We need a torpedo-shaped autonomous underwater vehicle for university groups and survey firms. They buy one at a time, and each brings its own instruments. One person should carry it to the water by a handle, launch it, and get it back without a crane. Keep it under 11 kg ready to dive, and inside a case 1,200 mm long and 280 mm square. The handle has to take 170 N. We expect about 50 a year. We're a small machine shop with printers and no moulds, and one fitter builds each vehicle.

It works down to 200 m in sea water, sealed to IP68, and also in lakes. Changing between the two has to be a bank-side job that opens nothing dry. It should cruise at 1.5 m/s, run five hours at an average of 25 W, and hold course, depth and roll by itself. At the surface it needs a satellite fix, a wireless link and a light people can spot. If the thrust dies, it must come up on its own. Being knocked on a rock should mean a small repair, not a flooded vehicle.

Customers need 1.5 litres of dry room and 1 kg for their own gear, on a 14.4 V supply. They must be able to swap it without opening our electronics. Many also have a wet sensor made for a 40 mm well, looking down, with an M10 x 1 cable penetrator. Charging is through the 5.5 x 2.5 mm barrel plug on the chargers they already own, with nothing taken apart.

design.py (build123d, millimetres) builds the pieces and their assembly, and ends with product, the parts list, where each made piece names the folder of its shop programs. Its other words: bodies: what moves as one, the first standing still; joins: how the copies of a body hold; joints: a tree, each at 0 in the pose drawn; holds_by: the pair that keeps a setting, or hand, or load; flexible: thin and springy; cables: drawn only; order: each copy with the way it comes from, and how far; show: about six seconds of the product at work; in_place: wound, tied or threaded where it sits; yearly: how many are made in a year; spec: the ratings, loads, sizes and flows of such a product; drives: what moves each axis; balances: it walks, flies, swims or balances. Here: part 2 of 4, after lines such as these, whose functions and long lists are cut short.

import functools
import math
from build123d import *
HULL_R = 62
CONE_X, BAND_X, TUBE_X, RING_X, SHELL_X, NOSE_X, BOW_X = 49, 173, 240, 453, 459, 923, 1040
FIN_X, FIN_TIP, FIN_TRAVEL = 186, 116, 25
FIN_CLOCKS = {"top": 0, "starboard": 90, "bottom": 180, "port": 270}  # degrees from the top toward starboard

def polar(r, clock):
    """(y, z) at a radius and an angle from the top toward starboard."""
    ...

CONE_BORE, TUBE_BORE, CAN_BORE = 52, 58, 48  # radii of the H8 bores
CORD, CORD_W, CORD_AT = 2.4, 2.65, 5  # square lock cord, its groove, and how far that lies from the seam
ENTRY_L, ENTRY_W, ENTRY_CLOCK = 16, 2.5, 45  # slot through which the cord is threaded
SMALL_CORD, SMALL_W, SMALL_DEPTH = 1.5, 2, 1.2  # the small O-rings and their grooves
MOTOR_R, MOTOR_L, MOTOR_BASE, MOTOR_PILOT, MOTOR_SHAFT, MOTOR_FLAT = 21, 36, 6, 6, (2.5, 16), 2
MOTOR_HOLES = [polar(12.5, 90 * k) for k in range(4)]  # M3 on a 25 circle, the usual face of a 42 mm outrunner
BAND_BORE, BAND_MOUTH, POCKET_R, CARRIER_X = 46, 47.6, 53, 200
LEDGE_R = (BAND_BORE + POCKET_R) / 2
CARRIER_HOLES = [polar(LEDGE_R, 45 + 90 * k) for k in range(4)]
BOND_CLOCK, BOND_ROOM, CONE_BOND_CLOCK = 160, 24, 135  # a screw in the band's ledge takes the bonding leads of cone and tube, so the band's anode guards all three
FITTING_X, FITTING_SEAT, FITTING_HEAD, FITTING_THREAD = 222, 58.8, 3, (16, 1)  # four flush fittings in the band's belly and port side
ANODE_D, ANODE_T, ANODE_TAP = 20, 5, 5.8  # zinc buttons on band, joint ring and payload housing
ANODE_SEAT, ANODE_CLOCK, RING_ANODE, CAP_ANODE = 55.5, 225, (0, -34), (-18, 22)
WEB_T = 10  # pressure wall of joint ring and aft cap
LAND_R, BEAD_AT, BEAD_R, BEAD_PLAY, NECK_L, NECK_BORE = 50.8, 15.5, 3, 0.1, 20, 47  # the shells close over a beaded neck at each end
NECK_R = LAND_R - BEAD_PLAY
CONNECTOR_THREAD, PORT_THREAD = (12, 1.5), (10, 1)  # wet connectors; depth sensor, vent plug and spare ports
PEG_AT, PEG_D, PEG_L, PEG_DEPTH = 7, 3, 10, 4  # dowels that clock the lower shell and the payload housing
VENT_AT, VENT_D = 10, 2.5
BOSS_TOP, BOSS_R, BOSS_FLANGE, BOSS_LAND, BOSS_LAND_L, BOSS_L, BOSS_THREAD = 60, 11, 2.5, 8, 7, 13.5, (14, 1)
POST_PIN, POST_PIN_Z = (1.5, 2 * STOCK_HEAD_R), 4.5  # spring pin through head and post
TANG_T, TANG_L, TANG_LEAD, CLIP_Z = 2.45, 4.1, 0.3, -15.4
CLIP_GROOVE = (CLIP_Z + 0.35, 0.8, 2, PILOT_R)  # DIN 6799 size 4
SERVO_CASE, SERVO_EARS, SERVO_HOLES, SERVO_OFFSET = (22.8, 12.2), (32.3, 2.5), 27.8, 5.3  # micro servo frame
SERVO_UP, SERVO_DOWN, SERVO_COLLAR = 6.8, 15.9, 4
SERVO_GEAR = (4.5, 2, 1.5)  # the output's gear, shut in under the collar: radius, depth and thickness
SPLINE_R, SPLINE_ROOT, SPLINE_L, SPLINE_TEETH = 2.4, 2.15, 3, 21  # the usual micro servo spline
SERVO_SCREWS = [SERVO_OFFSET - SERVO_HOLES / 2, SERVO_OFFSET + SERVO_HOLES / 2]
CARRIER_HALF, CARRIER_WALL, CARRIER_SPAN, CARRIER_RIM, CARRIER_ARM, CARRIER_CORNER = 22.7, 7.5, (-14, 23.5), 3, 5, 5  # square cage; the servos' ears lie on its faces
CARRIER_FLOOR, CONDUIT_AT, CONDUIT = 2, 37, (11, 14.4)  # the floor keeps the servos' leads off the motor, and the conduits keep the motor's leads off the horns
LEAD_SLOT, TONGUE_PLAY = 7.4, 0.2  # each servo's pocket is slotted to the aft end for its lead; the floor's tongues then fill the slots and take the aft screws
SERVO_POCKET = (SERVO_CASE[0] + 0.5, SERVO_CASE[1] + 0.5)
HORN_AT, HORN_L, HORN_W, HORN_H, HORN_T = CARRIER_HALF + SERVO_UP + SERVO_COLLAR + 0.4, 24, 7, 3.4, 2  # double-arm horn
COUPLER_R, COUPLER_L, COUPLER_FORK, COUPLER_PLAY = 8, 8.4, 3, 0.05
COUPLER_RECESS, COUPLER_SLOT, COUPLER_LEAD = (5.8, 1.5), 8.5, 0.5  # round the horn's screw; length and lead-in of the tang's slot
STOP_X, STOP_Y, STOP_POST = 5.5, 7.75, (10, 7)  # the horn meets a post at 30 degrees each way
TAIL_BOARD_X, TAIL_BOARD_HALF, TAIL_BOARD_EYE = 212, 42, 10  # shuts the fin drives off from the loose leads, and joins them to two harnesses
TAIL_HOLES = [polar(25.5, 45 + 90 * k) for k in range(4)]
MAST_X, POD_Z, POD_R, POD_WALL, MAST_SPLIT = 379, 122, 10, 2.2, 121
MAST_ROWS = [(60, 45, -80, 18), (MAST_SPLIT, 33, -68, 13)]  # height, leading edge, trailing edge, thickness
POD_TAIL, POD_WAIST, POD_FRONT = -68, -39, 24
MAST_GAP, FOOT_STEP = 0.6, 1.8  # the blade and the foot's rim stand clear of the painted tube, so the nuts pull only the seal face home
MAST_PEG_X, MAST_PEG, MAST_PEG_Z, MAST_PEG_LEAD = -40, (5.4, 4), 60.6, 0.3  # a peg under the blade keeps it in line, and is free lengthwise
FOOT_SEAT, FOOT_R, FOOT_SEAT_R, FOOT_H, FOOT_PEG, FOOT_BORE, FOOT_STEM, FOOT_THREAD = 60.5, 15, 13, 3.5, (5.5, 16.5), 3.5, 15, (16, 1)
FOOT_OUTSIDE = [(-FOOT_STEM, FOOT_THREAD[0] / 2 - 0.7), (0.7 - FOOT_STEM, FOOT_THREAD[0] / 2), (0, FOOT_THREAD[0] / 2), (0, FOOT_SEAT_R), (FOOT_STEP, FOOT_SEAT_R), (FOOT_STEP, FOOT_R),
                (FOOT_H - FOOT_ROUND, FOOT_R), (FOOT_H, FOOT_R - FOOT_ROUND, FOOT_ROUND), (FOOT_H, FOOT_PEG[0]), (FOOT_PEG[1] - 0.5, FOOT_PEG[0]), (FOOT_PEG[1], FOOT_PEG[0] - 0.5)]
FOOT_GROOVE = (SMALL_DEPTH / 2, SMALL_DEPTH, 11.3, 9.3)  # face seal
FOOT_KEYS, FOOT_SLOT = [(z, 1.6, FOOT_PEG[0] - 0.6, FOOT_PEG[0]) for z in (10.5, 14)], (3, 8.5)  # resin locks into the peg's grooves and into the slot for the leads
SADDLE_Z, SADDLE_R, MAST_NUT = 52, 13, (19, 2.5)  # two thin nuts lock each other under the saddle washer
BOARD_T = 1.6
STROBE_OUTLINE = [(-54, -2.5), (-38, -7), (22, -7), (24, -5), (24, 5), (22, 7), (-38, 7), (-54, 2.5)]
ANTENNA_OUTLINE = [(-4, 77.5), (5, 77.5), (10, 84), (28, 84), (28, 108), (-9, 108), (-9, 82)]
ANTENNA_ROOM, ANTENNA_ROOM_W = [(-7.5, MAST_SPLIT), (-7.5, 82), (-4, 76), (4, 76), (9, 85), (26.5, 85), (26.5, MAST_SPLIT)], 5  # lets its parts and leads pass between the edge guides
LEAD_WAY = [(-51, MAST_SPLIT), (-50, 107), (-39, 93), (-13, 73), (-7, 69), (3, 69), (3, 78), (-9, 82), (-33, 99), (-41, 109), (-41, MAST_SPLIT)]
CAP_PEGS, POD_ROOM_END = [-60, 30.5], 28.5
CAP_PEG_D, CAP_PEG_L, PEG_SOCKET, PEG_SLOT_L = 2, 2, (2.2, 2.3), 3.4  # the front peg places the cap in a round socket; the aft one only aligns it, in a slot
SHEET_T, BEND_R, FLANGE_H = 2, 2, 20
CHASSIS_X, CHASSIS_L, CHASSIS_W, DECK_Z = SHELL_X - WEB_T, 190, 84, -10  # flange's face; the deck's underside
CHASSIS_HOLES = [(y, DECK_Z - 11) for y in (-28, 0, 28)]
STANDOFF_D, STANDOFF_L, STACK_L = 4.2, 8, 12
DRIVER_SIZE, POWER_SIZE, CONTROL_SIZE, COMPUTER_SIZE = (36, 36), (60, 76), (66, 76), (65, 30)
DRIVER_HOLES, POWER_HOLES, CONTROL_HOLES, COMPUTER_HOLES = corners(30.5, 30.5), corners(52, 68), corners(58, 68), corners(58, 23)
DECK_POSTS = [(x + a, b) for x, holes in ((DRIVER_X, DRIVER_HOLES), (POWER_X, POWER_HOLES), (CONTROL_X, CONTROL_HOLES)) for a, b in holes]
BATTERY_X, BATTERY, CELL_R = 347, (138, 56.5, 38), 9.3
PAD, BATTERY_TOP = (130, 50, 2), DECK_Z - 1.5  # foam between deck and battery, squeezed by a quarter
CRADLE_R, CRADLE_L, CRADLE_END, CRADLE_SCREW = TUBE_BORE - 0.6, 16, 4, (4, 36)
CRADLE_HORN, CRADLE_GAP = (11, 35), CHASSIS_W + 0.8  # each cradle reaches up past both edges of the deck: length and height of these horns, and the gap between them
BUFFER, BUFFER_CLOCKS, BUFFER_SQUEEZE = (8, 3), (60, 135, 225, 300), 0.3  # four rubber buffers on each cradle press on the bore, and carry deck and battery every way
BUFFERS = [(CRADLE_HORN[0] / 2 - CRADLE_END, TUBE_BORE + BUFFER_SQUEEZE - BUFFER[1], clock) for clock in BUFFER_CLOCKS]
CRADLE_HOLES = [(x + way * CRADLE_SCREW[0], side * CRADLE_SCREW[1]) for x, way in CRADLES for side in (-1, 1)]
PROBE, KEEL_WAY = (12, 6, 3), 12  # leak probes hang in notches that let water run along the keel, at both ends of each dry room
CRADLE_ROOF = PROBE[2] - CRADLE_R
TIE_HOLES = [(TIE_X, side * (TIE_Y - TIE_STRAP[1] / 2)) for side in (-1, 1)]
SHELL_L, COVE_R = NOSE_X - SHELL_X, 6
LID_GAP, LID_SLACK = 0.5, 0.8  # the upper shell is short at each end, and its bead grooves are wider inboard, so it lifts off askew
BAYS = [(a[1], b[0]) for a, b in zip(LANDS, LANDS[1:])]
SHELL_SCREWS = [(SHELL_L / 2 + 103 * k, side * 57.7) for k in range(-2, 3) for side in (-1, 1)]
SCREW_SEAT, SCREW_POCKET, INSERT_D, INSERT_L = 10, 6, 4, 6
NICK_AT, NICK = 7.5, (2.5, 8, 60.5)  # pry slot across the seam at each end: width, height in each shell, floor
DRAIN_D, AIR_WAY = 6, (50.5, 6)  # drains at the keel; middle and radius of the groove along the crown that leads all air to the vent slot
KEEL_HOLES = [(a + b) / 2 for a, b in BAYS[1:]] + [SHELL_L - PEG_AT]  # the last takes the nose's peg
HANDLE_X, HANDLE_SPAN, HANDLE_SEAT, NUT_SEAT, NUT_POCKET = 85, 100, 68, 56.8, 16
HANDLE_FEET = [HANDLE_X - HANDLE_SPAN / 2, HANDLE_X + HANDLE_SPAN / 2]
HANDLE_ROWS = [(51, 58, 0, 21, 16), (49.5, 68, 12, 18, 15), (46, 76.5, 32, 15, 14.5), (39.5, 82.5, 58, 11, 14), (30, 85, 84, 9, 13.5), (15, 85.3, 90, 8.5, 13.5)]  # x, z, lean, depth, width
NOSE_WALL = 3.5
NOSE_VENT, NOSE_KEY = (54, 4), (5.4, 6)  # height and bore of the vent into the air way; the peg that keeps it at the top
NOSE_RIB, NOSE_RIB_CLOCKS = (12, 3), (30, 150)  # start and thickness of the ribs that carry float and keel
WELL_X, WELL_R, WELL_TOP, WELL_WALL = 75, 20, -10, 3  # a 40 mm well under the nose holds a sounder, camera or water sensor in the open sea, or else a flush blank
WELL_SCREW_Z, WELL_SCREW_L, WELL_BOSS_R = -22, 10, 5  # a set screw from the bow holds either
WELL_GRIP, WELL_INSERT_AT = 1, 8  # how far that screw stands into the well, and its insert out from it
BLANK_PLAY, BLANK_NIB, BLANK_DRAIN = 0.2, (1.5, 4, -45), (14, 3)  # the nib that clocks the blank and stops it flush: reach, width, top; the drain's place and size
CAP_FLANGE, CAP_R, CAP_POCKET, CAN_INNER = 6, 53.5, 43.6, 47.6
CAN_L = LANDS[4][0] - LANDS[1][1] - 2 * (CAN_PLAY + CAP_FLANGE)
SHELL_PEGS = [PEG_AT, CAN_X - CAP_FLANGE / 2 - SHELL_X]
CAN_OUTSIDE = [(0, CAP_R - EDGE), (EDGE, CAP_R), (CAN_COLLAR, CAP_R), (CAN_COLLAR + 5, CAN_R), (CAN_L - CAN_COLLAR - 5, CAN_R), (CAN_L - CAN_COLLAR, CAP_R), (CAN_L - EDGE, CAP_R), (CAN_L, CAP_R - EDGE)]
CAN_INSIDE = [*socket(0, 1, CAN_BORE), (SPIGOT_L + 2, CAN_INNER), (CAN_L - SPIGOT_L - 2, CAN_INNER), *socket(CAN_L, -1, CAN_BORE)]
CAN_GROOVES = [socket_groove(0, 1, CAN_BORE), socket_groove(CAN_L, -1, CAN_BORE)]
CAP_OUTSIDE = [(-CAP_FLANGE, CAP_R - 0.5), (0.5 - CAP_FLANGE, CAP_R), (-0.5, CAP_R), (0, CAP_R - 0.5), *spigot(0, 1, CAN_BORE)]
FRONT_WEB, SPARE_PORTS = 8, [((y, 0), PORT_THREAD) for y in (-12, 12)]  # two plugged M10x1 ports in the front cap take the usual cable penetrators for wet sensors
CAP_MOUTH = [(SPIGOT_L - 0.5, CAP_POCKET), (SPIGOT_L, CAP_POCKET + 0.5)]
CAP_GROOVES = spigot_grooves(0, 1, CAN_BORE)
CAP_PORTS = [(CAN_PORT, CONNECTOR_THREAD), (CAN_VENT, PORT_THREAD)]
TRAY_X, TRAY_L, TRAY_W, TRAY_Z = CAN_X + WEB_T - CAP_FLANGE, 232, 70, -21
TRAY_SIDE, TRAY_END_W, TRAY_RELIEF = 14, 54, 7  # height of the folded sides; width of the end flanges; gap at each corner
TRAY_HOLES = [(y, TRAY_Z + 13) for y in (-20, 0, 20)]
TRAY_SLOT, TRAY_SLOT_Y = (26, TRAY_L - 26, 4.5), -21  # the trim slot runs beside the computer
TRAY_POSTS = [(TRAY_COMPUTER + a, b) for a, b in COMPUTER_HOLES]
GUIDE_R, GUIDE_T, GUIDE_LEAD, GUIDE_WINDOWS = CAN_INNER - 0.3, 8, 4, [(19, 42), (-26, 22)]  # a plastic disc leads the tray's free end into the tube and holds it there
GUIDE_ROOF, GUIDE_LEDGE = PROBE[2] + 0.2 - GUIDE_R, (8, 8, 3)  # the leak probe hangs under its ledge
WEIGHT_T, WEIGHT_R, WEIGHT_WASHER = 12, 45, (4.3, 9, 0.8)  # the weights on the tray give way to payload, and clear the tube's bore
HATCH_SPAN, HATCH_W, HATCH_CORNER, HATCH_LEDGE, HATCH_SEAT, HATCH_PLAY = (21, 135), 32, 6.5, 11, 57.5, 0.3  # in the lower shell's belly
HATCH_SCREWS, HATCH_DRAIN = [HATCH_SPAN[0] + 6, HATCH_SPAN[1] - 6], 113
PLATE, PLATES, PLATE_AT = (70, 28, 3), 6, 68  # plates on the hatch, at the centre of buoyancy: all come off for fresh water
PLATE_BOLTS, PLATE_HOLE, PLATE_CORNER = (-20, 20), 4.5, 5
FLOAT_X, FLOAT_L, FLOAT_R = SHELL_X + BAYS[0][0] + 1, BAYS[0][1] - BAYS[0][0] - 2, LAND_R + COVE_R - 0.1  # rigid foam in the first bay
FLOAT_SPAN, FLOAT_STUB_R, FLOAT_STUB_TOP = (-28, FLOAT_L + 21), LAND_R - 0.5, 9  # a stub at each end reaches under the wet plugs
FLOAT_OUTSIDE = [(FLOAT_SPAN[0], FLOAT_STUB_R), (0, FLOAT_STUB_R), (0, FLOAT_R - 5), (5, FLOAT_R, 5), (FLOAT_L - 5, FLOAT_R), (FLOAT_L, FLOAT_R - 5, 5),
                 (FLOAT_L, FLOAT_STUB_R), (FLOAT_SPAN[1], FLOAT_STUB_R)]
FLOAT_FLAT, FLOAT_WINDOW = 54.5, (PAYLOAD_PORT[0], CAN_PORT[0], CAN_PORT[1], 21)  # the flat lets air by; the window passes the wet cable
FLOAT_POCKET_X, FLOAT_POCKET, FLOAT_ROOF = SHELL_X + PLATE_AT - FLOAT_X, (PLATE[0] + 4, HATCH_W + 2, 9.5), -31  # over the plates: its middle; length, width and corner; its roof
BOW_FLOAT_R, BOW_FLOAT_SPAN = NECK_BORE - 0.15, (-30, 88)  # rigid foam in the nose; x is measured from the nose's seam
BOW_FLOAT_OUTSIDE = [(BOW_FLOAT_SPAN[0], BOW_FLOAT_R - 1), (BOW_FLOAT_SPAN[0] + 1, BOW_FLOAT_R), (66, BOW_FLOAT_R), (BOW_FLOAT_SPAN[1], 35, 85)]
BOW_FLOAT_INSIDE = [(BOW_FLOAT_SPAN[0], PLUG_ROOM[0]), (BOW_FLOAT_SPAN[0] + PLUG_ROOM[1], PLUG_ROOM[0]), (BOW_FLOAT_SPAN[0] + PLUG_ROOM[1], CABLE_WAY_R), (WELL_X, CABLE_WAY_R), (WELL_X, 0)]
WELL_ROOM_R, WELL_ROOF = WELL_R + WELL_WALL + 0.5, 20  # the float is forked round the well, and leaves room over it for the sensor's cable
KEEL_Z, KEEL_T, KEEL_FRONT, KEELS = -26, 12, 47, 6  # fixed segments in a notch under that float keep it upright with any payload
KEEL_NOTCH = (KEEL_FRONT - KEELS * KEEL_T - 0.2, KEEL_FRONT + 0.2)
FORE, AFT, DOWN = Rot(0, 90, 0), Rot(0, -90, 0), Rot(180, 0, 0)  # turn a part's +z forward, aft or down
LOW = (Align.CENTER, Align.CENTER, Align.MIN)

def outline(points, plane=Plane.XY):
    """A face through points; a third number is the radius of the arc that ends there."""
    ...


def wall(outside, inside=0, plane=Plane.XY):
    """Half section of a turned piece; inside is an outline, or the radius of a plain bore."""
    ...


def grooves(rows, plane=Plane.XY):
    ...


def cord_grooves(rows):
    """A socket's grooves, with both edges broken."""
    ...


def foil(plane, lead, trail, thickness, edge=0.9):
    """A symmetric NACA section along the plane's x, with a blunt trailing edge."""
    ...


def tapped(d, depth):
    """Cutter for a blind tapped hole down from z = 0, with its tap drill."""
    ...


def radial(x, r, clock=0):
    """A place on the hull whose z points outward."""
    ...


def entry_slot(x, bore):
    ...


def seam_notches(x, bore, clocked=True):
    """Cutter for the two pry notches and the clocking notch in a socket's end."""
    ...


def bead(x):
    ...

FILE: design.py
def make_fin_coupler():
    with BuildPart() as coupler:
        Cylinder(COUPLER_R, COUPLER_L, align=LOW)
        with BuildSketch(Plane.XY.offset(COUPLER_FORK)):
            SlotOverall(COUPLER_SLOT, TANG_T + COUPLER_PLAY, rotation=90)
        extrude(amount=COUPLER_L, mode=Mode.SUBTRACT)
        chamfer(coupler.faces().sort_by(Axis.Z)[-1].inner_wires()[0].edges(), COUPLER_LEAD)
        Box(3 * COUPLER_R, HORN_W + COUPLER_PLAY, COUPLER_FORK, align=LOW, mode=Mode.SUBTRACT)
        Cylinder(COUPLER_RECESS[0] / 2, COUPLER_FORK + COUPLER_RECESS[1], align=LOW, mode=Mode.SUBTRACT)
    return coupler.part


def make_servo_carrier():
    rim_x = CARRIER_X - FIN_X
    with BuildPart() as carrier:
        with BuildSketch(Plane.YZ.offset(rim_x)):
            Circle(POCKET_R - 0.2)
            Circle(BAND_BORE - 1, mode=Mode.SUBTRACT)
            with Locations(polar(LEDGE_R, BOND_CLOCK)):
                Rectangle(BOND_ROOM, BOND_ROOM, rotation=BOND_CLOCK, mode=Mode.SUBTRACT)
        extrude(amount=CARRIER_RIM)
        with BuildSketch(Plane.YZ.offset(rim_x + CARRIER_RIM)):
            for turn in (45, 135):
                Rectangle(2 * BAND_BORE - 1, CARRIER_ARM, rotation=turn)
        extrude(amount=-12)
        conduits = [polar(CONDUIT_AT, 45 + 90 * k) for k in range(4)]
        with BuildSketch(Plane.YZ.offset(CARRIER_SPAN[0])):
            RectangleRounded(2 * CARRIER_HALF, 2 * CARRIER_HALF, CARRIER_CORNER)
            with Locations(*conduits):
                Circle(CONDUIT[1] / 2)
            for turn in (45, 135):
                Rectangle(2 * CONDUIT_AT, CARRIER_ARM, rotation=turn)
        extrude(amount=CARRIER_SPAN[1] - CARRIER_SPAN[0])
        with BuildSketch(Plane.YZ.offset(CARRIER_SPAN[0])):
            RectangleRounded(2 * (CARRIER_HALF - CARRIER_WALL), 2 * (CARRIER_HALF - CARRIER_WALL), 2)
        extrude(amount=CARRIER_SPAN[1] - CARRIER_SPAN[0], mode=Mode.SUBTRACT)
        with Locations(*[Pos(0, y, z) * FORE for y, z in conduits]):
            Hole(CONDUIT[0] / 2)
        with Locations(*[Pos(TAIL_BOARD_X - FIN_X, y, z) * AFT for y, z in TAIL_HOLES]):
            Cylinder(3.5, TAIL_BOARD_X - FIN_X - CARRIER_SPAN[1], align=LOW)
            Hole(1.15, 10)
        with Locations(*[radial(0, CARRIER_HALF, clock) for clock in FIN_CLOCKS.values()]):
            with Locations((SERVO_OFFSET, 0)):
                Box(*SERVO_POCKET, 2 * CARRIER_WALL + 1, mode=Mode.SUBTRACT)
            Box(-CARRIER_SPAN[0], LEAD_SLOT, 2 * CARRIER_WALL + 1, align=(Align.MAX, Align.CENTER, Align.CENTER), mode=Mode.SUBTRACT)
            with Locations((rim_x, 0, 5)):
                Box(4 * CARRIER_RIM, 2 * STOP_Y, POCKET_R, align=LOW, mode=Mode.SUBTRACT)
            with Locations((SERVO_SCREWS[1], 0)):
                Hole(0.85, CARRIER_WALL + 1)
            with Locations(*[(STOP_X + STOP_POST[0] / 2, side * (STOP_Y + STOP_POST[1] / 2)) for side in (-1, 1)]):
                Box(*STOP_POST, HORN_AT + HORN_H - CARRIER_HALF, align=LOW)
        with Locations(*[Pos(rim_x, y, z) * FORE for y, z in CARRIER_HOLES]):
            Hole(1.7)
    return carrier.part


def make_carrier_floor():
    tongue = SERVO_OFFSET - SERVO_POCKET[0] / 2 - CARRIER_SPAN[0]
    with BuildPart() as floor:
        with BuildSketch(Plane.YZ.offset(CARRIER_SPAN[0])):
            RectangleRounded(2 * CARRIER_HALF, 2 * CARRIER_HALF, CARRIER_CORNER)
        extrude(amount=-CARRIER_FLOOR)
        with Locations(*[radial(0, CARRIER_HALF, clock) for clock in FIN_CLOCKS.values()]):
            with Locations((CARRIER_SPAN[0], 0)):
                Box(tongue, LEAD_SLOT - 2 * TONGUE_PLAY, CARRIER_WALL, align=(Align.MIN, Align.CENTER, Align.MAX))
            with Locations((SERVO_SCREWS[0], 0)):
                Hole(0.85, CARRIER_WALL + 1)
        chamfer(floor.faces().group_by(Axis.X)[-1].edges().filter_by(lambda edge: edge.length > LEAD_SLOT), 0.5)
    return floor.part


def tail_outline():
    """An octagon, notched in front of each conduit."""
    side, eye = TAIL_BOARD_HALF * math.tan(math.pi / 8), CONDUIT[0] / 2
    notch = [(-side, TAIL_BOARD_HALF), (-eye, TAIL_BOARD_HALF), (-eye, CONDUIT_AT - eye + 1), (1 - eye, CONDUIT_AT - eye)]
    notch += [(-x, y) for x, y in notch[::-1]]
    return [tuple(Vector(p).rotate(Axis.Z, -45 - 90 * k))[:2] for k in range(4) for p in notch]


def make_tail_board():
    with BuildPart() as board:
        with BuildSketch():
            add(outline(tail_outline()[::-1]))
            Circle(TAIL_BOARD_EYE, mode=Mode.SUBTRACT)
            with Locations(*TAIL_HOLES):
                Circle(1.6, mode=Mode.SUBTRACT)
        extrude(amount=BOARD_T)
    return board.part


def pod(inset):
    """Half section of the pod, or of the room inside it."""
    r, tail = POD_R - inset, POD_TAIL + 7 * inset
    return outline([(tail, 0), (tail, 2 + inset), (POD_WAIST, r, 60 - 13 * inset), (POD_FRONT, r), (POD_FRONT + r, 0, r)], Plane.XY.offset(POD_Z))


POD_AXIS = Axis((0, 0, POD_Z), (1, 0, 0))
ANTENNA_PLACE = Pos(0, BOARD_T / 2, ANTENNA_OUTLINE[0][1]) * Rot(90, 0, 0)


def pod_room():
    with BuildPart() as room:
        revolve(pod(POD_WALL), POD_AXIS)
        split(bisect_by=Plane.XY.offset(MAST_SPLIT), keep=Keep.TOP)
        split(bisect_by=Plane.YZ.offset(POD_ROOM_END), keep=Keep.BOTTOM)
    return room.part


def blade_room():
    """The way for the leads, and the room on both sides of the upright board."""
    with BuildPart() as room:
        extrude(outline(LEAD_WAY, Plane.XZ), FOOT_SLOT[0] / 2, both=True)
        extrude(outline(ANTENNA_ROOM, Plane.XZ), ANTENNA_ROOM_W / 2, both=True)
        guides = [(x + math.copysign(0.2, x), z if z < 100 else MAST_SPLIT) for x, z in ANTENNA_OUTLINE]
        extrude(outline(guides, Plane.XZ), BOARD_T / 2 + 0.1, both=True)
    return room.part


def strobe_pocket():
    with BuildPart() as pocket:
        with BuildSketch(Plane.XY.offset(MAST_SPLIT)):
            Polygon(*STROBE_OUTLINE, align=None)
            offset(amount=0.2, kind=Kind.INTERSECTION)
        extrude(amount=-BOARD_T)
    return pocket.part


def make_mast():
    with BuildPart() as mast:
        loft([foil(Plane.XY.offset(z), lead, trail, t, 1.4) for z, lead, trail, t in MAST_ROWS])
        revolve(pod(0), POD_AXIS)
        split(bisect_by=Plane.XY.offset(MAST_SPLIT), keep=Keep.BOTTOM)
        Cylinder(HULL_R + MAST_GAP, 300, rotation=(0, 90, 0), mode=Mode.SUBTRACT)
        with BuildSketch(Plane.XY.offset(MAST_PEG_Z)):
            with Locations((MAST_PEG_X, 0)):
                SlotOverall(*MAST_PEG, rotation=90)
        extrude(amount=3)
        chamfer(mast.faces().sort_by(Axis.Z)[0].edges(), MAST_PEG_LEAD)
        with Locations((0, 0, FOOT_SEAT)):
            Hole(FOOT_R + 0.2, FOOT_H)
            Hole(FOOT_PEG[0] + 0.1, FOOT_PEG[1] + 0.3)
        add(strobe_pocket(), mode=Mode.SUBTRACT)
        add(blade_room(), mode=Mode.SUBTRACT)
        with BuildSketch(Plane.XY.offset(MAST_SPLIT)):
            with Locations((CAP_PEGS[0], 0)):
                SlotOverall(PEG_SLOT_L, PEG_SOCKET[0])
            with Locations((CAP_PEGS[1], 0)):
                Circle(PEG_SOCKET[0] / 2)
        extrude(amount=-PEG_SOCKET[1], mode=Mode.SUBTRACT)
    return mast.part


def make_mast_cap():
    with BuildPart() as cap:
        revolve(pod(0), POD_AXIS)
        add(pod_room(), mode=Mode.SUBTRACT)
        split(bisect_by=Plane.XY.offset(MAST_SPLIT), keep=Keep.TOP)
        with Locations(*[(x, 0, MAST_SPLIT) for x in CAP_PEGS]):
            Cylinder(CAP_PEG_D / 2, 2 * CAP_PEG_L)
    return cap.part

def make_mast_foot():
    with BuildPart() as foot:
        revolve(wall(FOOT_OUTSIDE, FOOT_BORE, Plane.ZX), Axis.Z)
        revolve(grooves([FOOT_GROOVE, *FOOT_KEYS], Plane.ZX), Axis.Z, mode=Mode.SUBTRACT)
        with Locations((-FOOT_PEG[0], 0, FOOT_SLOT[1])):
            Box(2 * FOOT_PEG[0], FOOT_SLOT[0], FOOT_PEG[1], align=LOW, mode=Mode.SUBTRACT)
    return foot.part


def make_saddle_washer():
    with BuildPart() as washer:
        Cylinder(SADDLE_R, TUBE_BORE - SADDLE_Z + 1, align=LOW)
        with Locations((0, 0, -SADDLE_Z)):
            Cylinder(TUBE_BORE, 3 * SADDLE_R, rotation=(0, 90, 0), mode=Mode.INTERSECT)
        Hole(FOOT_THREAD[0] / 2 + 0.25)
    return washer.part


def make_strobe_board():
    with BuildPart() as board:
        extrude(outline(STROBE_OUTLINE), BOARD_T, dir=(0, 0, 1))
    return board.part


def make_antenna_board():
    with BuildPart() as board:
        extrude(outline([(x, z - ANTENNA_OUTLINE[0][1]) for x, z in ANTENNA_OUTLINE]), BOARD_T, dir=(0, 0, 1))
    return board.part


# ---- Chassis and boards
def angle_section(length):
    """Section of a deck along +x, underside on z = 0, whose flange rises at x = 0."""
    r = BEND_R + SHEET_T
    return [(0, FLANGE_H), (0, r), (r, 0, -r), (length, 0), (length, SHEET_T), (r, SHEET_T), (SHEET_T, r, BEND_R), (SHEET_T, FLANGE_H)]


def make_chassis():
    """Drawn upside down and end for end: it hangs aft from the joint ring with its flange down."""
    with BuildPart() as chassis:
        extrude(outline(angle_section(CHASSIS_L), Plane.XZ), CHASSIS_W / 2, both=True)
        with Locations(*[(CHASSIS_X - x, y) for x, y in DECK_POSTS]):
            Hole(STANDOFF_D / 2, SHEET_T)
        with Locations(*[(CHASSIS_X - x, y) for x, y in CRADLE_HOLES + TIE_HOLES]):
            Hole(1.7, SHEET_T)
        with Locations(*[Pos(0, y, DECK_Z + SHEET_T - z) * AFT for y, z in CHASSIS_HOLES]):
            Hole(1.7, SHEET_T)
    return chassis.part


def make_battery_cradle():
    """Its origin lies on the hull's axis, at the battery's end."""
    with BuildPart() as cradle:
        with BuildSketch(Plane.YZ.offset(-CRADLE_END)):
            Circle(CRADLE_R)
            with Locations((0, DECK_Z)):
                Rectangle(CHASSIS_W, HULL_R, align=(Align.CENTER, Align.MAX), mode=Mode.INTERSECT)
        extrude(amount=CRADLE_L)
        with BuildSketch(Plane.YZ.offset(-CRADLE_END)):
            Circle(CRADLE_R)
            with Locations((0, CRADLE_HORN[1])):
                Rectangle(2 * HULL_R, HULL_R, align=(Align.CENTER, Align.MIN), mode=Mode.SUBTRACT)
            with Locations((0, DECK_Z)):
                Rectangle(CRADLE_GAP, HULL_R, align=(Align.CENTER, Align.MIN), mode=Mode.SUBTRACT)
        extrude(amount=CRADLE_HORN[0])
        with Locations(*[radial(*seat) for seat in BUFFERS]):
            Cylinder(BUFFER[0] / 2 + 0.2, BUFFER[1], align=LOW, mode=Mode.SUBTRACT)
        with BuildSketch(Plane.YZ):
            with Locations((0, BATTERY_TOP - BATTERY[2])):
                RectangleRounded(BATTERY[1] + 0.4, 2 * BATTERY[2], CELL_R, align=(Align.CENTER, Align.MIN))
        extrude(amount=CRADLE_L, mode=Mode.SUBTRACT)
        with Locations((0, 0, DECK_Z)):
            Box(2 * CRADLE_L, 36, 56, mode=Mode.SUBTRACT)
        with Locations(radial(0, -CRADLE_ROOF, 180)):
            Box(2 * CRADLE_L, KEEL_WAY, 2 * PROBE[2], align=LOW, mode=Mode.SUBTRACT)
        with Locations(*[(CRADLE_SCREW[0], side * CRADLE_SCREW[1], DECK_Z) for side in (-1, 1)]):
            Hole(1.15, 10)
    return cradle.part


def make_power_board():
    with BuildPart() as board:
        with BuildSketch():
            Rectangle(*POWER_SIZE)
            with Locations(*POWER_HOLES):
                Circle(1.6, mode=Mode.SUBTRACT)
        extrude(amount=BOARD_T)
    return board.part


def make_control_board():
    with BuildPart() as board:
        with BuildSketch():
            Rectangle(*CONTROL_SIZE)
            with Locations(*CONTROL_HOLES):
                Circle(1.6, mode=Mode.SUBTRACT)
            with Locations(*COMPUTER_HOLES):
                Circle(1.35, mode=Mode.SUBTRACT)
        extrude(amount=BOARD_T)
    return board.part


# ---- Payload section
def shell_section(gap=0, slack=0):
    """Half section of both shells: ribs with coves between them, and a groove for each bead."""
    inside = [(gap, LAND_R)]
    for a, b in BAYS:
        inside += [(a, LAND_R), (a + COVE_R, LAND_R + COVE_R, COVE_R), (b - COVE_R, LAND_R + COVE_R), (b, LAND_R, COVE_R)]
    with BuildSketch() as face:
        add(outline([*inside, (SHELL_L - gap, LAND_R), (SHELL_L - gap, HULL_R), (gap, HULL_R)]))
        with Locations((BEAD_AT + slack / 2, LAND_R), (SHELL_L - BEAD_AT - slack / 2, LAND_R)):
            if slack:
                SlotCenterToCenter(slack, 2 * BEAD_R, mode=Mode.SUBTRACT)
            else:
                Circle(BEAD_R, mode=Mode.SUBTRACT)
    return face.sketch


def seam_nicks():
    with BuildPart() as cutter:
        with BuildSketch():
            with Locations(*[(x, side * (NICK[2] + 4)) for x in (NICK_AT, SHELL_L - NICK_AT) for side in (-1, 1)]):
                SlotOverall(8, NICK[0], rotation=90)
        extrude(amount=NICK[1], both=True)
    return cutter.part


def make_upper_shell():
    with BuildPart() as shell:
        revolve(shell_section(LID_GAP, LID_SLACK), Axis.X, 180)
        add(seam_nicks(), mode=Mode.SUBTRACT)
        with Locations(*[(x, y, SCREW_SEAT) for x, y in SHELL_SCREWS]):
            Hole(1.7, SCREW_SEAT)
        with BuildSketch(Plane.XY.offset(SCREW_SEAT)):
            with Locations(*[(x, y + math.copysign(3, y)) for x, y in SHELL_SCREWS]):
                SlotCenterToCenter(6, SCREW_POCKET, rotation=90)
        extrude(amount=HULL_R, mode=Mode.SUBTRACT)
        with Locations(*[Pos(x, 0, NUT_SEAT) * DOWN for x in HANDLE_FEET]):
            Hole(2.75, 15)
            Cylinder(NUT_POCKET / 2, 8, align=LOW, mode=Mode.SUBTRACT)
        with Locations(Pos(VENT_AT, 0, AIR_WAY[0]) * FORE):
            Cylinder(AIR_WAY[1], SHELL_L, align=LOW, mode=Mode.SUBTRACT)
            Sphere(AIR_WAY[1], mode=Mode.SUBTRACT)
        with BuildSketch(Plane.XY.offset(LAND_R - 2)):
            with Locations((VENT_AT, 0)):
                SlotOverall(ENTRY_L, VENT_D, rotation=90)
        extrude(amount=15, mode=Mode.SUBTRACT)
    return shell.part


def hatch_outline(ends, sides):
    """The hatch's opening on its seat, facing down, less a margin at its ends and sides."""
    with BuildSketch(Plane(radial(sum(HATCH_SPAN) / 2, HATCH_SEAT, 180))) as face:
        RectangleRounded(HATCH_SPAN[1] - HATCH_SPAN[0] - 2 * ends, HATCH_W - 2 * sides, HATCH_CORNER - sides)
    return face.sketch


def make_lower_shell():
    with BuildPart() as shell:
        revolve(shell_section(), Axis((0, 0, 0), (-1, 0, 0)), 180)
        add(seam_nicks(), mode=Mode.SUBTRACT)
        with Locations(*SHELL_SCREWS):
            Hole(INSERT_D / 2, INSERT_L + 1.5)
        with Locations(*[radial(x, LAND_R, 180) for x in KEEL_HOLES]):
            Hole(DRAIN_D / 2, 15)
        with Locations(*[radial(x, LAND_R, 180) for x in SHELL_PEGS]):
            Hole(PEG_D / 2 + 0.1, 15)
        extrude(hatch_outline(0, 0), HULL_R, mode=Mode.SUBTRACT)
        extrude(hatch_outline(HATCH_LEDGE, 0), HULL_R, both=True, mode=Mode.SUBTRACT)
        with Locations(*[radial(x, HATCH_SEAT, 180) for x in HATCH_SCREWS]):
            Hole(INSERT_D / 2, 10)
    return shell.part


def make_trim_hatch():
    with BuildPart() as hatch:
        extrude(hatch_outline(HATCH_PLAY, HATCH_PLAY), HULL_R)
        Cylinder(HULL_R, 2 * SHELL_L, rotation=(0, 90, 0), mode=Mode.INTERSECT)
        for d, places in ((3, HATCH_SCREWS), (4, [PLATE_AT + x for x in PLATE_BOLTS])):
            with Locations(*[radial(x, HULL_R - SUNK, 180) for x in places]):
                CounterSinkHole(d / 2 + 0.25, SUNK_HEADS[d][0] / 2, HULL_R - HATCH_SEAT, 90)
        with Locations(radial(HATCH_DRAIN, HULL_R, 180)):
            Hole(DRAIN_D / 2)
    return hatch.part


def make_handle():
    """Its origin lies on the hull's axis, under the middle of the grip."""
    rows = [(-x, z, lean, a, b) for x, z, lean, a, b in HANDLE_ROWS] + [(x, z, 180 - lean, a, b) for x, z, lean, a, b in HANDLE_ROWS[::-1]]
    with BuildPart() as handle:
        for x, z, lean, depth, width in rows:
            with BuildSketch(Plane(Pos(x, 0, z) * Rot(0, lean, 0))):
                RectangleRounded(depth, width, 0.42 * min(depth, width))
        loft()
        Cylinder(HULL_R, 2 * HANDLE_SPAN, rotation=(0, 90, 0), mode=Mode.SUBTRACT)
        with Locations((-HANDLE_SPAN / 2, 0, HANDLE_SEAT), (HANDLE_SPAN / 2, 0, HANDLE_SEAT)):
            Hole(2.75, 10)
            Cylinder(4.5, 30, align=LOW, mode=Mode.SUBTRACT)
    return handle.part


def nose_solid(inset):
    """The whole of the nose's shape, or what lies so far under its skin."""
    with BuildPart() as solid:
        with BuildSketch():
            Ellipse(BOW_X - NOSE_X - inset, HULL_R - inset)
            Rectangle(BOW_X - NOSE_X, HULL_R, align=(Align.MIN, Align.MIN), mode=Mode.INTERSECT)
        revolve(axis=Axis.X)
    return solid.part


def well_shape(play):
    """The well with its keyway, or with some play the blank with its nib."""
    reach, width, top = BLANK_NIB
    with BuildPart() as well:
        with Locations(Pos(WELL_X, 0, WELL_TOP) * DOWN):
            Cylinder(WELL_R - play, HULL_R, align=LOW)
        with Locations((WELL_X, 0, top)):
            Box(WELL_R + reach - play, width - 2 * play, HULL_R, align=(Align.MAX, Align.CENTER, Align.MAX))
    return well.part


def make_nose():
    length = BOW_X - NOSE_X
    with BuildPart() as nose:
        with BuildSketch():
            Ellipse(length, HULL_R)
            Ellipse(length - NOSE_WALL - 1, HULL_R - NOSE_WALL, mode=Mode.SUBTRACT)
            Rectangle(length, HULL_R, align=(Align.MIN, Align.MIN), mode=Mode.INTERSECT)
        revolve(axis=Axis.X)
        revolve(wall([(-NECK_L, NECK_R - 0.5), (0.5 - NECK_L, NECK_R), (0, NECK_R), (0, HULL_R - 2), (NOSE_WALL + 1, HULL_R - 2)], NECK_BORE), Axis.X)
        revolve(bead(-BEAD_AT), Axis.X)
        with BuildSketch() as rib:
            Ellipse(length - 2, HULL_R - 2)
            Rectangle(length, 2 * NECK_BORE, align=(Align.MIN, Align.CENTER), mode=Mode.SUBTRACT)
            split(bisect_by=Plane.YZ.offset(NOSE_RIB[0]))
            split(bisect_by=Plane.YZ.offset(BOW_FLOAT_OUTSIDE[2][0] + 4), keep=Keep.BOTTOM)
        for clock in NOSE_RIB_CLOCKS:
            extrude(Rot(90 + clock, 0, 0) * rib.sketch, NOSE_RIB[1] / 2, both=True)
        with BuildPart():
            with Locations(Pos(WELL_X, 0, WELL_TOP) * DOWN):
                Cylinder(WELL_R + WELL_WALL, HULL_R, align=LOW)
            with Locations(Pos(WELL_X, 0, WELL_SCREW_Z) * FORE):
                Cylinder(WELL_BOSS_R, length, align=LOW)
            add(nose_solid(2), mode=Mode.INTERSECT)
        add(well_shape(0), mode=Mode.SUBTRACT)
        with Locations(Pos(WELL_X + WELL_R + WELL_INSERT_AT, 0, WELL_SCREW_Z) * FORE):
            Cylinder(2.8, WELL_R, align=LOW, mode=Mode.SUBTRACT)
            Hole(2.5, INSERT_L + 0.5)
            Hole(2.2, WELL_R)
        with Locations(radial(12, HULL_R, 180)):
            Hole(DRAIN_D / 2, 6)
        with Locations(Pos(0, 0, NOSE_VENT[0]) * AFT):
            Hole(NOSE_VENT[1] / 2, NOSE_WALL + 2)
        with Locations(radial(-PEG_AT, NECK_R - 1, 180)):
            Cylinder(NOSE_KEY[0] / 2, NOSE_KEY[1], align=LOW)
    return nose.part


def make_sensor_blank():
    """A flooded cup whose floor continues the nose's skin; its origin is the nose's."""
    with BuildPart() as blank:
        add(well_shape(BLANK_PLAY))
        add(nose_solid(0), mode=Mode.INTERSECT)
        with BuildPart(mode=Mode.SUBTRACT):
            with Locations(Pos(WELL_X, 0, WELL_TOP) * DOWN):
                Cylinder(WELL_R - WELL_WALL, HULL_R, align=LOW)
            add(nose_solid(WELL_WALL), mode=Mode.INTERSECT)
        with Locations(Pos(WELL_X + WELL_R - WELL_GRIP, 0, WELL_SCREW_Z) * FORE):
            Cylinder(2.2, WELL_WALL, align=LOW, mode=Mode.SUBTRACT)
        with Locations((WELL_X - BLANK_DRAIN[0], 0, 0)):
            Hole(BLANK_DRAIN[1] / 2, HULL_R)
    return blank.part


def make_payload_tube():
    with BuildPart() as tube:
        revolve(wall(CAN_OUTSIDE, CAN_INSIDE), Axis.X)
        revolve(cord_grooves(CAN_GROOVES), Axis.X, mode=Mode.SUBTRACT)
        for seam, groove in zip((0, CAN_L), CAN_GROOVES):
            add(entry_slot(groove[0], CAN_BORE), mode=Mode.SUBTRACT)
            add(seam_notches(seam, CAN_BORE, clocked=False), mode=Mode.SUBTRACT)
    return tube.part


def plain_cap(web):
    floor = web - CAP_FLANGE
    with BuildPart() as cap:
        revolve(outline([(-CAP_FLANGE, 0), *CAP_OUTSIDE, *CAP_MOUTH[::-1], (floor, CAP_POCKET), (floor, 0)]), Axis.X)
        revolve(grooves(CAP_GROOVES), Axis.X, mode=Mode.SUBTRACT)
    return cap.part


def make_front_cap():
    with BuildPart() as cap:
        add(plain_cap(FRONT_WEB))
        for (y, z), (d, _) in SPARE_PORTS:
            with Locations(Pos(-CAP_FLANGE, y, z) * AFT):
                Hole(d / 2, FRONT_WEB)
    return cap.part


def make_aft_cap():
    with BuildPart() as cap:
        add(plain_cap(WEB_T))
        for (y, z), (d, _) in CAP_PORTS:
            with Locations(Pos(-CAP_FLANGE, y, z) * AFT):
                Hole(d / 2, WEB_T)
        with Locations(*[Pos(WEB_T - CAP_FLANGE, y, z) * FORE for y, z in TRAY_HOLES]):
            add(tapped(3, 6.8), mode=Mode.SUBTRACT)
        with Locations(Pos(-CAP_FLANGE, *CAP_ANODE) * AFT):
            add(tapped(3, ANODE_TAP), mode=Mode.SUBTRACT)
        with Locations(radial(-CAP_FLANGE / 2, CAP_R, 180)):
            Hole(PEG_D / 2, PEG_DEPTH)
    return cap.part


def channel_section(start, end, height):
    """Section of a deck with its underside on z = 0, and a flange that rises at each end."""
    r = BEND_R + SHEET_T
    return [(start, height), (start, r), (start + r, 0, -r), (end - r, 0), (end, r, -r), (end, height), (end - SHEET_T, height), (end - SHEET_T, r), (end - r, SHEET_T, BEND_R),
            (start + r, SHEET_T), (start + SHEET_T, r, BEND_R), (start + SHEET_T, height)]


def make_payload_tray():
    with BuildPart() as tray:
        extrude(outline(channel_section(0, TRAY_L, FLANGE_H), Plane.XZ), TRAY_END_W / 2, both=True)
        extrude(outline(channel_section(-TRAY_W / 2, TRAY_W / 2, TRAY_SIDE), Plane.YZ.offset(TRAY_L / 2)), TRAY_L / 2 - TRAY_RELIEF, both=True)
        with Locations(*TRAY_POSTS):
            Hole(STANDOFF_D / 2, SHEET_T)
        with Locations(*[Pos(0, y, z - TRAY_Z) * AFT for y, z in TRAY_HOLES]):
            Hole(1.7)
        with BuildSketch():
            with Locations(((TRAY_SLOT[0] + TRAY_SLOT[1]) / 2, TRAY_SLOT_Y)):
                SlotCenterToCenter(TRAY_SLOT[1] - TRAY_SLOT[0], TRAY_SLOT[2])
        extrude(amount=SHEET_T, mode=Mode.SUBTRACT)
    return tray.part


def make_tray_guide():
    with BuildPart() as guide:
        revolve(wall([(0, GUIDE_R - 1), (1, GUIDE_R), (GUIDE_T - GUIDE_LEAD, GUIDE_R), (GUIDE_T, GUIDE_R - GUIDE_LEAD)]), Axis.X)
        for z, d in GUIDE_WINDOWS:
            with Locations(Pos(0, 0, z) * FORE):
                Hole(d / 2)
        with Locations(radial(0, -GUIDE_ROOF, 180)):
            Box(2 * GUIDE_T, KEEL_WAY, 2 * PROBE[2], align=LOW, mode=Mode.SUBTRACT)
        with Locations((0, 0, GUIDE_ROOF)):
            Box(*GUIDE_LEDGE, align=(Align.MAX, Align.CENTER, Align.MIN))
        with Locations(*[Pos(0, y, z) * FORE for y, z in TRAY_HOLES]):
            Hole(1.15)
    return guide.part


def segment(r, top):
    """What lies under a height, of a circle about the hull's axis."""
    with BuildSketch(Plane.YZ) as face:
        Circle(r)
        with Locations((0, top)):
            Rectangle(2 * r, r, align=(Align.CENTER, Align.MAX), mode=Mode.INTERSECT)
    return face.sketch


def make_trim_weight():
    """Hangs under the tray; its origin lies on the hull's axis."""
    with BuildPart() as weight:
        extrude(segment(WEIGHT_R, TRAY_Z), WEIGHT_T / 2, both=True)
        with Locations((0, TRAY_SLOT_Y, TRAY_Z)):
            add(tapped(4, 9), mode=Mode.SUBTRACT)
    return weight.part


def make_keel_weight():
    with BuildPart() as weight:
        extrude(segment(BOW_FLOAT_R, KEEL_Z), KEEL_T)
    return weight.part


def make_trim_plate():
    with BuildPart() as plate:
        with BuildSketch():
            RectangleRounded(*PLATE[:2], PLATE_CORNER)
            with Locations(*[(x, 0) for x in PLATE_BOLTS]):
                Circle(PLATE_HOLE / 2, mode=Mode.SUBTRACT)
        extrude(amount=PLATE[2])
    return plate.part


def make_float():
    left, right, height, width = FLOAT_WINDOW
    with BuildPart() as block:
        revolve(wall(FLOAT_OUTSIDE), Axis.X)
        with BuildSketch(Plane.YZ):
            SlotCenterPoint(((left + right) / 2, height), (right, height), width)
            with Locations((0, FLOAT_FLAT + 5)):
                Rectangle(FLOAT_R, 10)
        extrude(amount=FLOAT_L, mode=Mode.SUBTRACT)
        for x, end in ((0, Align.MAX), (FLOAT_L, Align.MIN)):
            with Locations((x, 0, FLOAT_STUB_TOP)):
                Box(FLOAT_L, 2 * FLOAT_R, FLOAT_R, align=(end, Align.CENTER, Align.MIN), mode=Mode.SUBTRACT)
        with BuildSketch(Plane(radial(FLOAT_POCKET_X, -FLOAT_ROOF, 180))):
            RectangleRounded(*FLOAT_POCKET)
        extrude(amount=FLOAT_R, mode=Mode.SUBTRACT)
        with Locations(Pos(FLOAT_POCKET_X, 0, height) * DOWN):
            Cylinder(DRAIN_D / 2, FLOAT_R, align=LOW, mode=Mode.SUBTRACT)  # lets the pocket's air out into the window
    return block.part


def make_bow_float():
    with BuildPart() as block:
        revolve(wall(BOW_FLOAT_OUTSIDE, BOW_FLOAT_INSIDE), Axis.X)
        with BuildSketch(Plane.XY.offset(WELL_ROOF)):
            SlotCenterPoint((WELL_X + WELL_R, 0), (WELL_X, 0), 2 * WELL_ROOM_R)
        extrude(amount=-2 * BOW_FLOAT_R, mode=Mode.SUBTRACT)
        with Locations((KEEL_NOTCH[1], 0, KEEL_Z)):
            Box(KEEL_NOTCH[1] - KEEL_NOTCH[0], 2 * BOW_FLOAT_R, BOW_FLOAT_R, align=(Align.MAX, Align.CENTER, Align.MAX), mode=Mode.SUBTRACT)
    return block.part


# ---- Bought parts: fasteners, seals and bushes to their standards, units to the usual sizes of their kind
CAP_HEADS = {3: (5.5, 2.5), 4: (7, 3), 5: (8.5, 4)}  # ISO 4762: head and key
BUTTON_HEADS = {2.5: (4.7, 1.3, 1.5), 3: (5.7, 1.65, 2)}  # ISO 7380: head, height and key
SUNK_HEADS, SUNK = {2.5: (5.6, 1.5), 3: (6.72, 2), 4: (8.96, 2.5)}, 0.2  # ISO 10642: head and key; how far it lies under a curved face
LOCKNUTS = {4: (7, 3.2, 5), 5: (8, 4.7, 6.2)}


def hexagon(flats, z=0):
    with BuildSketch(Plane.XY.offset(z)) as face:
        RegularPolygon(flats / 2, 6, major_radius=False)
    return face.sketch


def shank(d, length):
    return [(-length, 0.38 * d), (0.12 * d - length, d / 2)]


@functools.cache
def make_cap_screw(d, length):
    head, key = CAP_HEADS[d]
    with BuildPart() as screw:
        revolve(wall([*shank(d, length), (0, d / 2), (0, head / 2), (0.9 * d, head / 2), (d, head / 2 - 0.1 * d)], 0, Plane.ZX), Axis.Z)
        extrude(hexagon(key, d), -0.55 * d, mode=Mode.SUBTRACT)
    return screw.part


@functools.cache
def make_button_screw(d, length):
    head, height, key = BUTTON_HEADS[d]
    with BuildPart() as screw:
        revolve(wall([*shank(d, length), (0, d / 2), (0, head / 2), (0.25, head / 2), (height, 0.65 * key, d)], 0, Plane.ZX), Axis.Z)
        extrude(hexagon(key, height), -0.6 * height, mode=Mode.SUBTRACT)
    return screw.part


@functools.cache
def make_sunk_screw(d, length):
    head, key = SUNK_HEADS[d]
    with BuildPart() as screw:
        revolve(wall([*shank(d, length), ((d - head) / 2, d / 2), (0, head / 2)], 0, Plane.ZX), Axis.Z)
        extrude(hexagon(key), -0.44 * d, mode=Mode.SUBTRACT)
    return screw.part


def make_set_screw(d, length):
    with BuildPart() as screw:
        revolve(wall([*shank(d, length), (0, d / 2)], 0, Plane.ZX), Axis.Z)
        extrude(hexagon(d / 2), -0.55 * d, mode=Mode.SUBTRACT)
    return screw.part


@functools.cache
def make_tapping_screw(d, length):
    with BuildPart() as screw:
        revolve(wall([(-length, 0.1 * d), (0.8 * d - length, d / 2), (0, d / 2), (0, 0.95 * d), (0.45 * d, 0.95 * d), (0.83 * d, 0.62 * d)], 0, Plane.ZX), Axis.Z)
        with Locations((0, 0, 0.83 * d), Pos(0, 0, 0.83 * d) * Rot(0, 0, 90)):
            Box(0.9 * d, 0.2 * d, 0.8 * d, mode=Mode.SUBTRACT)
    return screw.part


@functools.cache
def make_hex_part(d, flats, height):
    """A panel nut or a hexagon standoff."""
    with BuildPart() as part:
        extrude(hexagon(flats), height)
        Hole(d / 2)
    return part.part


@functools.cache
def make_locknut(d):
    flats, low, high = LOCKNUTS[d]
    with BuildPart() as nut:
        extrude(hexagon(flats), low)
        revolve(wall([(low, 0.47 * flats), (high - 0.6, 0.47 * flats), (high, 0.4 * flats)], 0, Plane.ZX), Axis.Z)
        Hole(d / 2)
    return nut.part


@functools.cache
def make_sleeve(bore, outside, length):
    """A washer, ring magnet or clinch standoff, from z = 0 to its length."""
    with BuildPart() as sleeve:
        with BuildSketch():
            Circle(outside / 2)
            Circle(bore / 2, mode=Mode.SUBTRACT)
        extrude(amount=length)
    return sleeve.part


@functools.cache
def make_insert(d):
    with BuildPart() as insert:
        Cylinder((d + 1) / 2, INSERT_L, align=(Align.CENTER, Align.CENTER, Align.MAX))
        Hole(d / 2)
    return insert.part


@functools.cache
def make_grooved_pin(d, length, start, end):
    """As driven: the ridges beside its three grooves, 0.15 over its size, are squeezed flat."""
    with BuildPart() as pin:
        Cylinder(d / 2, length, align=LOW)
        chamfer(pin.edges().filter_by(GeomType.CIRCLE), d / 10)
        with BuildSketch(Plane.XY.offset(start)):
            with PolarLocations(d / 2, 3):
                Rectangle(d / 8, d / 8, rotation=45)
        extrude(amount=end - start, mode=Mode.SUBTRACT)
    return pin.part


def make_spring_pin():
    """ISO 8752, as driven; its origin is its middle."""
    d, length = POST_PIN
    with BuildPart() as pin:
        Cylinder(d / 2, length)
        chamfer(pin.edges().filter_by(GeomType.CIRCLE), 0.35, 0.15)
        Hole(0.3 * d)
        with Locations((0, -d / 2, 0)):
            Box(0.18, d, length, mode=Mode.SUBTRACT)
    return pin.part


TAG, TAG_TAIL, TAG_EYE = (3.2, 5.5, 0.3), (4.5, 3, 7.5), 1.4  # hole, ring and sheet; the tail's place, width and height
EARTH_TAG, EARTH_TAIL = (FOOT_THREAD[0] + 0.3, 22, 0.5), (19, 5)


def make_solder_tag():
    reach, width, height = TAG_TAIL
    with BuildPart() as tag:
        with BuildSketch():
            Circle(TAG[1] / 2)
            Rectangle(reach, width, align=(Align.MIN, Align.CENTER))
            Circle(TAG[0] / 2, mode=Mode.SUBTRACT)
        extrude(amount=TAG[2])
        with Locations((reach, 0, 0)):
            Box(TAG[2], width, height, align=LOW)
        with Locations(Pos(reach, 0, height - width / 2) * FORE):
            Hole(TAG_EYE / 2, TAG[2])
    return tag.part


def make_earth_tag():
    reach, width = EARTH_TAIL
    with BuildPart() as tag:
        with BuildSketch():
            Circle(EARTH_TAG[1] / 2)
            Rectangle(reach, width, align=(Align.MAX, Align.CENTER))
            Circle(EARTH_TAG[0] / 2, mode=Mode.SUBTRACT)
            with Locations((width / 2 - reach, 0)):
                Circle(TAG_EYE / 2, mode=Mode.SUBTRACT)
        extrude(amount=EARTH_TAG[2])
    return tag.part


def make_buffer():
    """It stands on its adhesive face, at z = 0, and points down."""
    with BuildPart() as buffer:
        Cone(0.42 * BUFFER[0], BUFFER[0] / 2, BUFFER[1], align=(Align.CENTER, Align.CENTER, Align.MAX))
    return buffer.part


@functools.cache
def make_o_ring(bore, cord):
    with BuildPart() as ring:
        Torus((bore + cord) / 2, cord / 2)
    return ring.part


@functools.cache
def make_bush(bore, outside, length, flange):
    with BuildPart() as bush:
        revolve(wall([(1 - length, outside / 2 - 0.3), (1.5 - length, outside / 2), (0, outside / 2), (0, flange / 2), (1, flange / 2)], bore / 2, Plane.ZX), Axis.Z)
    return bush.part


def make_clip():
    with BuildPart() as clip:
        with BuildSketch():
            Circle(4.5)
            Circle(CLIP_GROOVE[2], mode=Mode.SUBTRACT)
            Rectangle(6, 3.3, align=(Align.MIN, Align.CENTER), mode=Mode.SUBTRACT)
        extrude(amount=0.7)
    return clip.part


@functools.cache
def make_lock_cord(r, outside):
    """As it lies in its groove, with its tail standing in the entry slot."""
    with BuildPart() as cord:
        with BuildSketch(Plane.YZ):
            Circle(r + CORD / 2)
            Circle(r - CORD / 2, mode=Mode.SUBTRACT)
            Polygon((-2.5, r - 3), (9, r - 3), (9, r + 3), (-2.5, r + 3), align=None, mode=Mode.SUBTRACT)
            Polygon((-6.5, r - 0.8), (-2.5, r - 0.8), (1, outside - 2.4), (-0.5, outside - 0.5), (-6.5, r + 0.8), align=None)
        extrude(amount=CORD / 2, both=True)
    return cord.part


def make_motor_stator():
    with BuildPart() as stator:
        revolve(wall([(-2, MOTOR_PILOT - 0.03), (0, MOTOR_PILOT - 0.03), (0, MOTOR_R), (MOTOR_BASE, MOTOR_R), (MOTOR_BASE, 17.5), (MOTOR_L - 4, 17.5)], MOTOR_SHAFT[0] + 0.02), Axis.X)
        with Locations(*[Pos(0, y, z) * AFT for y, z in MOTOR_HOLES]):
            Hole(1.5, 5)
    return stator.part


def make_motor_rotor():
    shaft, reach = MOTOR_SHAFT[0] - 0.01, MOTOR_SHAFT[1]
    with BuildPart() as rotor:
        revolve(outline([(-reach, 0), (-reach, shaft), (MOTOR_L - 3.9, shaft), (MOTOR_L - 3.9, 5), (MOTOR_L - 3, 5), (MOTOR_L - 3, 18), (MOTOR_BASE + 0.6, 18), (MOTOR_BASE + 0.6, MOTOR_R),
                         (MOTOR_L - 2, MOTOR_R), (MOTOR_L, MOTOR_R - 4), (MOTOR_L, 0)]), Axis.X)
        with Locations((-reach, 0, MOTOR_FLAT)):
            Box(20, 6, 1, align=LOW, mode=Mode.SUBTRACT)
        with Locations(*[Pos(MOTOR_L, *polar(11, 60 * k)) * FORE for k in range(6)]):
            Hole(3, 3)
    return rotor.part


def make_servo_case():
    with BuildPart() as case:
        with BuildSketch(Plane.XY.offset(-SERVO_DOWN)):
            with Locations((SERVO_OFFSET, 0)):
                RectangleRounded(*SERVO_CASE, 0.6)
        extrude(amount=SERVO_DOWN + SERVO_UP)
        with BuildSketch():
            with Locations((SERVO_OFFSET, 0)):
                RectangleRounded(SERVO_EARS[0], SERVO_CASE[1], 1)
            with Locations(*[(x, 0) for x in SERVO_SCREWS]):
                Circle(1.15, mode=Mode.SUBTRACT)
        extrude(amount=SERVO_EARS[1])
        with BuildSketch(Plane.XY.offset(SERVO_UP)):
            Circle(5.8)
            with Locations((6.6, 0)):
                Circle(2.8)
        extrude(amount=SERVO_COLLAR)
        with Locations((0, 0, SERVO_UP + SERVO_COLLAR)):
            Hole(SPLINE_R + 0.05, SERVO_GEAR[1])
            with Locations((0, 0, -SERVO_GEAR[1] - SERVO_GEAR[2] / 2)):
                Cylinder(SERVO_GEAR[0] + 0.1, SERVO_GEAR[2] + 0.1, mode=Mode.SUBTRACT)
    return case.part


def spline(play=0):
    with BuildSketch() as face:
        Polygon(*[polar((SPLINE_ROOT if k % 2 else SPLINE_R) + play, 180 * k / SPLINE_TEETH) for k in range(2 * SPLINE_TEETH)], align=None)
    return face.sketch

def make_servo_output():
    """Its origin is the root of the spline."""
    with BuildPart() as output:
        extrude(spline(), SPLINE_L)
        Cylinder(SPLINE_R, SERVO_GEAR[1], align=(Align.CENTER, Align.CENTER, Align.MAX))
        with Locations((0, 0, -SERVO_GEAR[1] - SERVO_GEAR[2] / 2)):
            Cylinder(SERVO_GEAR[0], SERVO_GEAR[2])
        with Locations((0, 0, SPLINE_L)):
            Hole(1.25, SPLINE_L + 1.8)
    return output.part


def make_servo_horn():
    with BuildPart() as horn:
        Cylinder(HORN_W / 2 - 0.1, HORN_H, align=LOW)
        with BuildSketch(Plane.XY.offset(HORN_H)):
            SlotOverall(HORN_L, HORN_W)
            with GridLocations(HORN_L - HORN_W, 1, 2, 1):
                Circle(1, mode=Mode.SUBTRACT)
        extrude(amount=-HORN_T)
        extrude(spline(0.01), SPLINE_L - 0.4, mode=Mode.SUBTRACT)
        Hole(1.35)
    return horn.part


def face_seal(d):
    """Groove for the O-ring under a fitting's head."""
    return SMALL_DEPTH / 2, SMALL_DEPTH, d / 2 + 2.4, d / 2 + 0.4


@functools.cache
def make_fitting(d, stem, flats, head, nose_d, nose):
    """A bulkhead connector or sensor: threaded stem, hexagon with a face seal, and nose."""
    with BuildPart() as fitting:
        extrude(hexagon(flats), head)
        revolve(wall([(-stem, d / 2 - 0.7), (0.7 - stem, d / 2), (head, d / 2), (head, nose_d / 2), (head + nose - 0.5, nose_d / 2), (head + nose, nose_d / 2 - 0.5)], 0, Plane.ZX), Axis.Z)
        revolve(grooves([face_seal(d)], Plane.ZX), Axis.Z, mode=Mode.SUBTRACT)
    return fitting.part


CONNECTOR, DEPTH_SENSOR = (CONNECTOR_THREAD[0], 14, 19, 5, 15, 11), (PORT_THREAD[0], 14, 17, 5, 12, 3)
PLUG_L, VENT_HEAD, LOW_HEAD = 32, 5, 2.5


@functools.cache
def make_wet_plug():
    """Its sleeve screws onto a connector's nose."""
    with BuildPart() as plug:
        revolve(wall([(0, 10), (15, 10), (17, 7.5), (PLUG_L, 4.5)], [(0, CONNECTOR[4] / 2), (CONNECTOR[5] - 1, CONNECTOR[4] / 2), (CONNECTOR[5] - 1, 0)], Plane.ZX), Axis.Z)
    return plug.part


@functools.cache
def make_port_plug(head):
    d = PORT_THREAD[0]
    with BuildPart() as plug:
        revolve(wall([(-9, d / 2 - 0.7), (-8.3, d / 2), (0, d / 2), (0, 8.5), (head - 0.5, 8.5), (head, 8)], 0, Plane.ZX), Axis.Z)
        revolve(grooves([face_seal(d)], Plane.ZX), Axis.Z, mode=Mode.SUBTRACT)
        extrude(hexagon(5, head), -4, mode=Mode.SUBTRACT)
    return plug.part


def flush_fitting(length):
    """The body that the band's fittings have in common: a flat head with a face seal and two spanner holes."""
    d = FITTING_THREAD[0]
    with BuildPart() as body:
        revolve(wall([(-length, 7), (-8, 7), (-8, d / 2), (0, d / 2), (0, BOSS_R), (FITTING_HEAD - 0.5, BOSS_R), (FITTING_HEAD, BOSS_R - 0.5)], 0, Plane.ZX), Axis.Z)
        revolve(grooves([face_seal(d)], Plane.ZX), Axis.Z, mode=Mode.SUBTRACT)
        with Locations((-9.3, 0, FITTING_HEAD), (9.3, 0, FITTING_HEAD)):
            Hole(0.75, 1)
    return body.part


FITTING_L, VALVE_L, KNOB_R, KNOB_SUNK = 20, 11, 6.5, 2


def make_altimeter():
    with BuildPart() as sounder:
        add(flush_fitting(FITTING_L))
    return sounder.part


def make_switch_body():
    with BuildPart() as body:
        add(flush_fitting(FITTING_L))
        with Locations((0, 0, FITTING_HEAD)):
            Hole(KNOB_R + 0.05, KNOB_SUNK)
            Hole(3.05, 10)
    return body.part


def make_switch_knob():
    with BuildPart() as knob:
        revolve(wall([(-10, 3), (-KNOB_SUNK, 3), (-KNOB_SUNK, KNOB_R), (0, KNOB_R)], 0, Plane.ZX), Axis.Z)
        with BuildSketch():
            SlotOverall(2 * KNOB_R - 0.5, 3)
        extrude(amount=4)
    return knob.part


JACK_BORE, JACK_PIN, JACK_DEPTH, JACK_WALL = 5.6, 2.45, 10, 1.4  # for the usual 5.5 x 2.5 barrel plug, 9.5 long: its body stops on the face, with 9 of the pin in its barrel
JACK_THREAD, JACK_THREAD_L, JACK_CAP = (12, 1), 6, (9.5, 3.5)  # the hollow cap screws into a groove round the jack; radius and height of its head


def make_charge_socket():
    with BuildPart() as body:
        add(flush_fitting(FITTING_L))
        revolve(grooves([(FITTING_HEAD - JACK_THREAD_L / 2, JACK_THREAD_L, JACK_BORE / 2 + JACK_WALL, JACK_THREAD[0] / 2)], Plane.ZX), Axis.Z, mode=Mode.SUBTRACT)
        with Locations((0, 0, FITTING_HEAD)):
            Hole(JACK_BORE / 2, JACK_DEPTH)
        with Locations((0, 0, FITTING_HEAD - JACK_DEPTH)):
            Cylinder(JACK_PIN / 2, JACK_DEPTH - 0.5, align=LOW)
    return body.part


def make_blanking_cap():
    d, stem, (r, head) = JACK_THREAD[0], JACK_THREAD_L - 0.5, JACK_CAP
    hollow = JACK_BORE / 2 + JACK_WALL + 0.2
    with BuildPart() as cap:
        revolve(wall([(-stem, d / 2 - 0.7), (0.7 - stem, d / 2), (0, d / 2), (0, r), (head - 0.5, r), (head, r - 0.5)], [(-stem, hollow), (0.1, hollow), (0.1, 0)], Plane.ZX), Axis.Z)
        revolve(grooves([face_seal(d)], Plane.ZX), Axis.Z, mode=Mode.SUBTRACT)
        extrude(hexagon(5, head), -2.4, mode=Mode.SUBTRACT)
    return cap.part


def make_relief_valve():
    with BuildPart() as valve:
        add(flush_fitting(VALVE_L))
        with Locations((0, 0, -VALVE_L)):
            Hole(5, 6)
        with Locations((0, 0, FITTING_HEAD)):
            with PolarLocations(4.5, 6):
                Hole(1.5, 2.5)
    return valve.part


@functools.cache
def make_anode():
    with BuildPart() as anode:
        revolve(wall([(0, ANODE_D / 2), (ANODE_T - 1, ANODE_D / 2), (ANODE_T, ANODE_D / 2 - 1)], 0, Plane.ZX), Axis.Z)
        with Locations((0, 0, ANODE_T)):
            CounterSinkHole(1.7, SUNK_HEADS[3][0] / 2, ANODE_T, 90)
    return anode.part
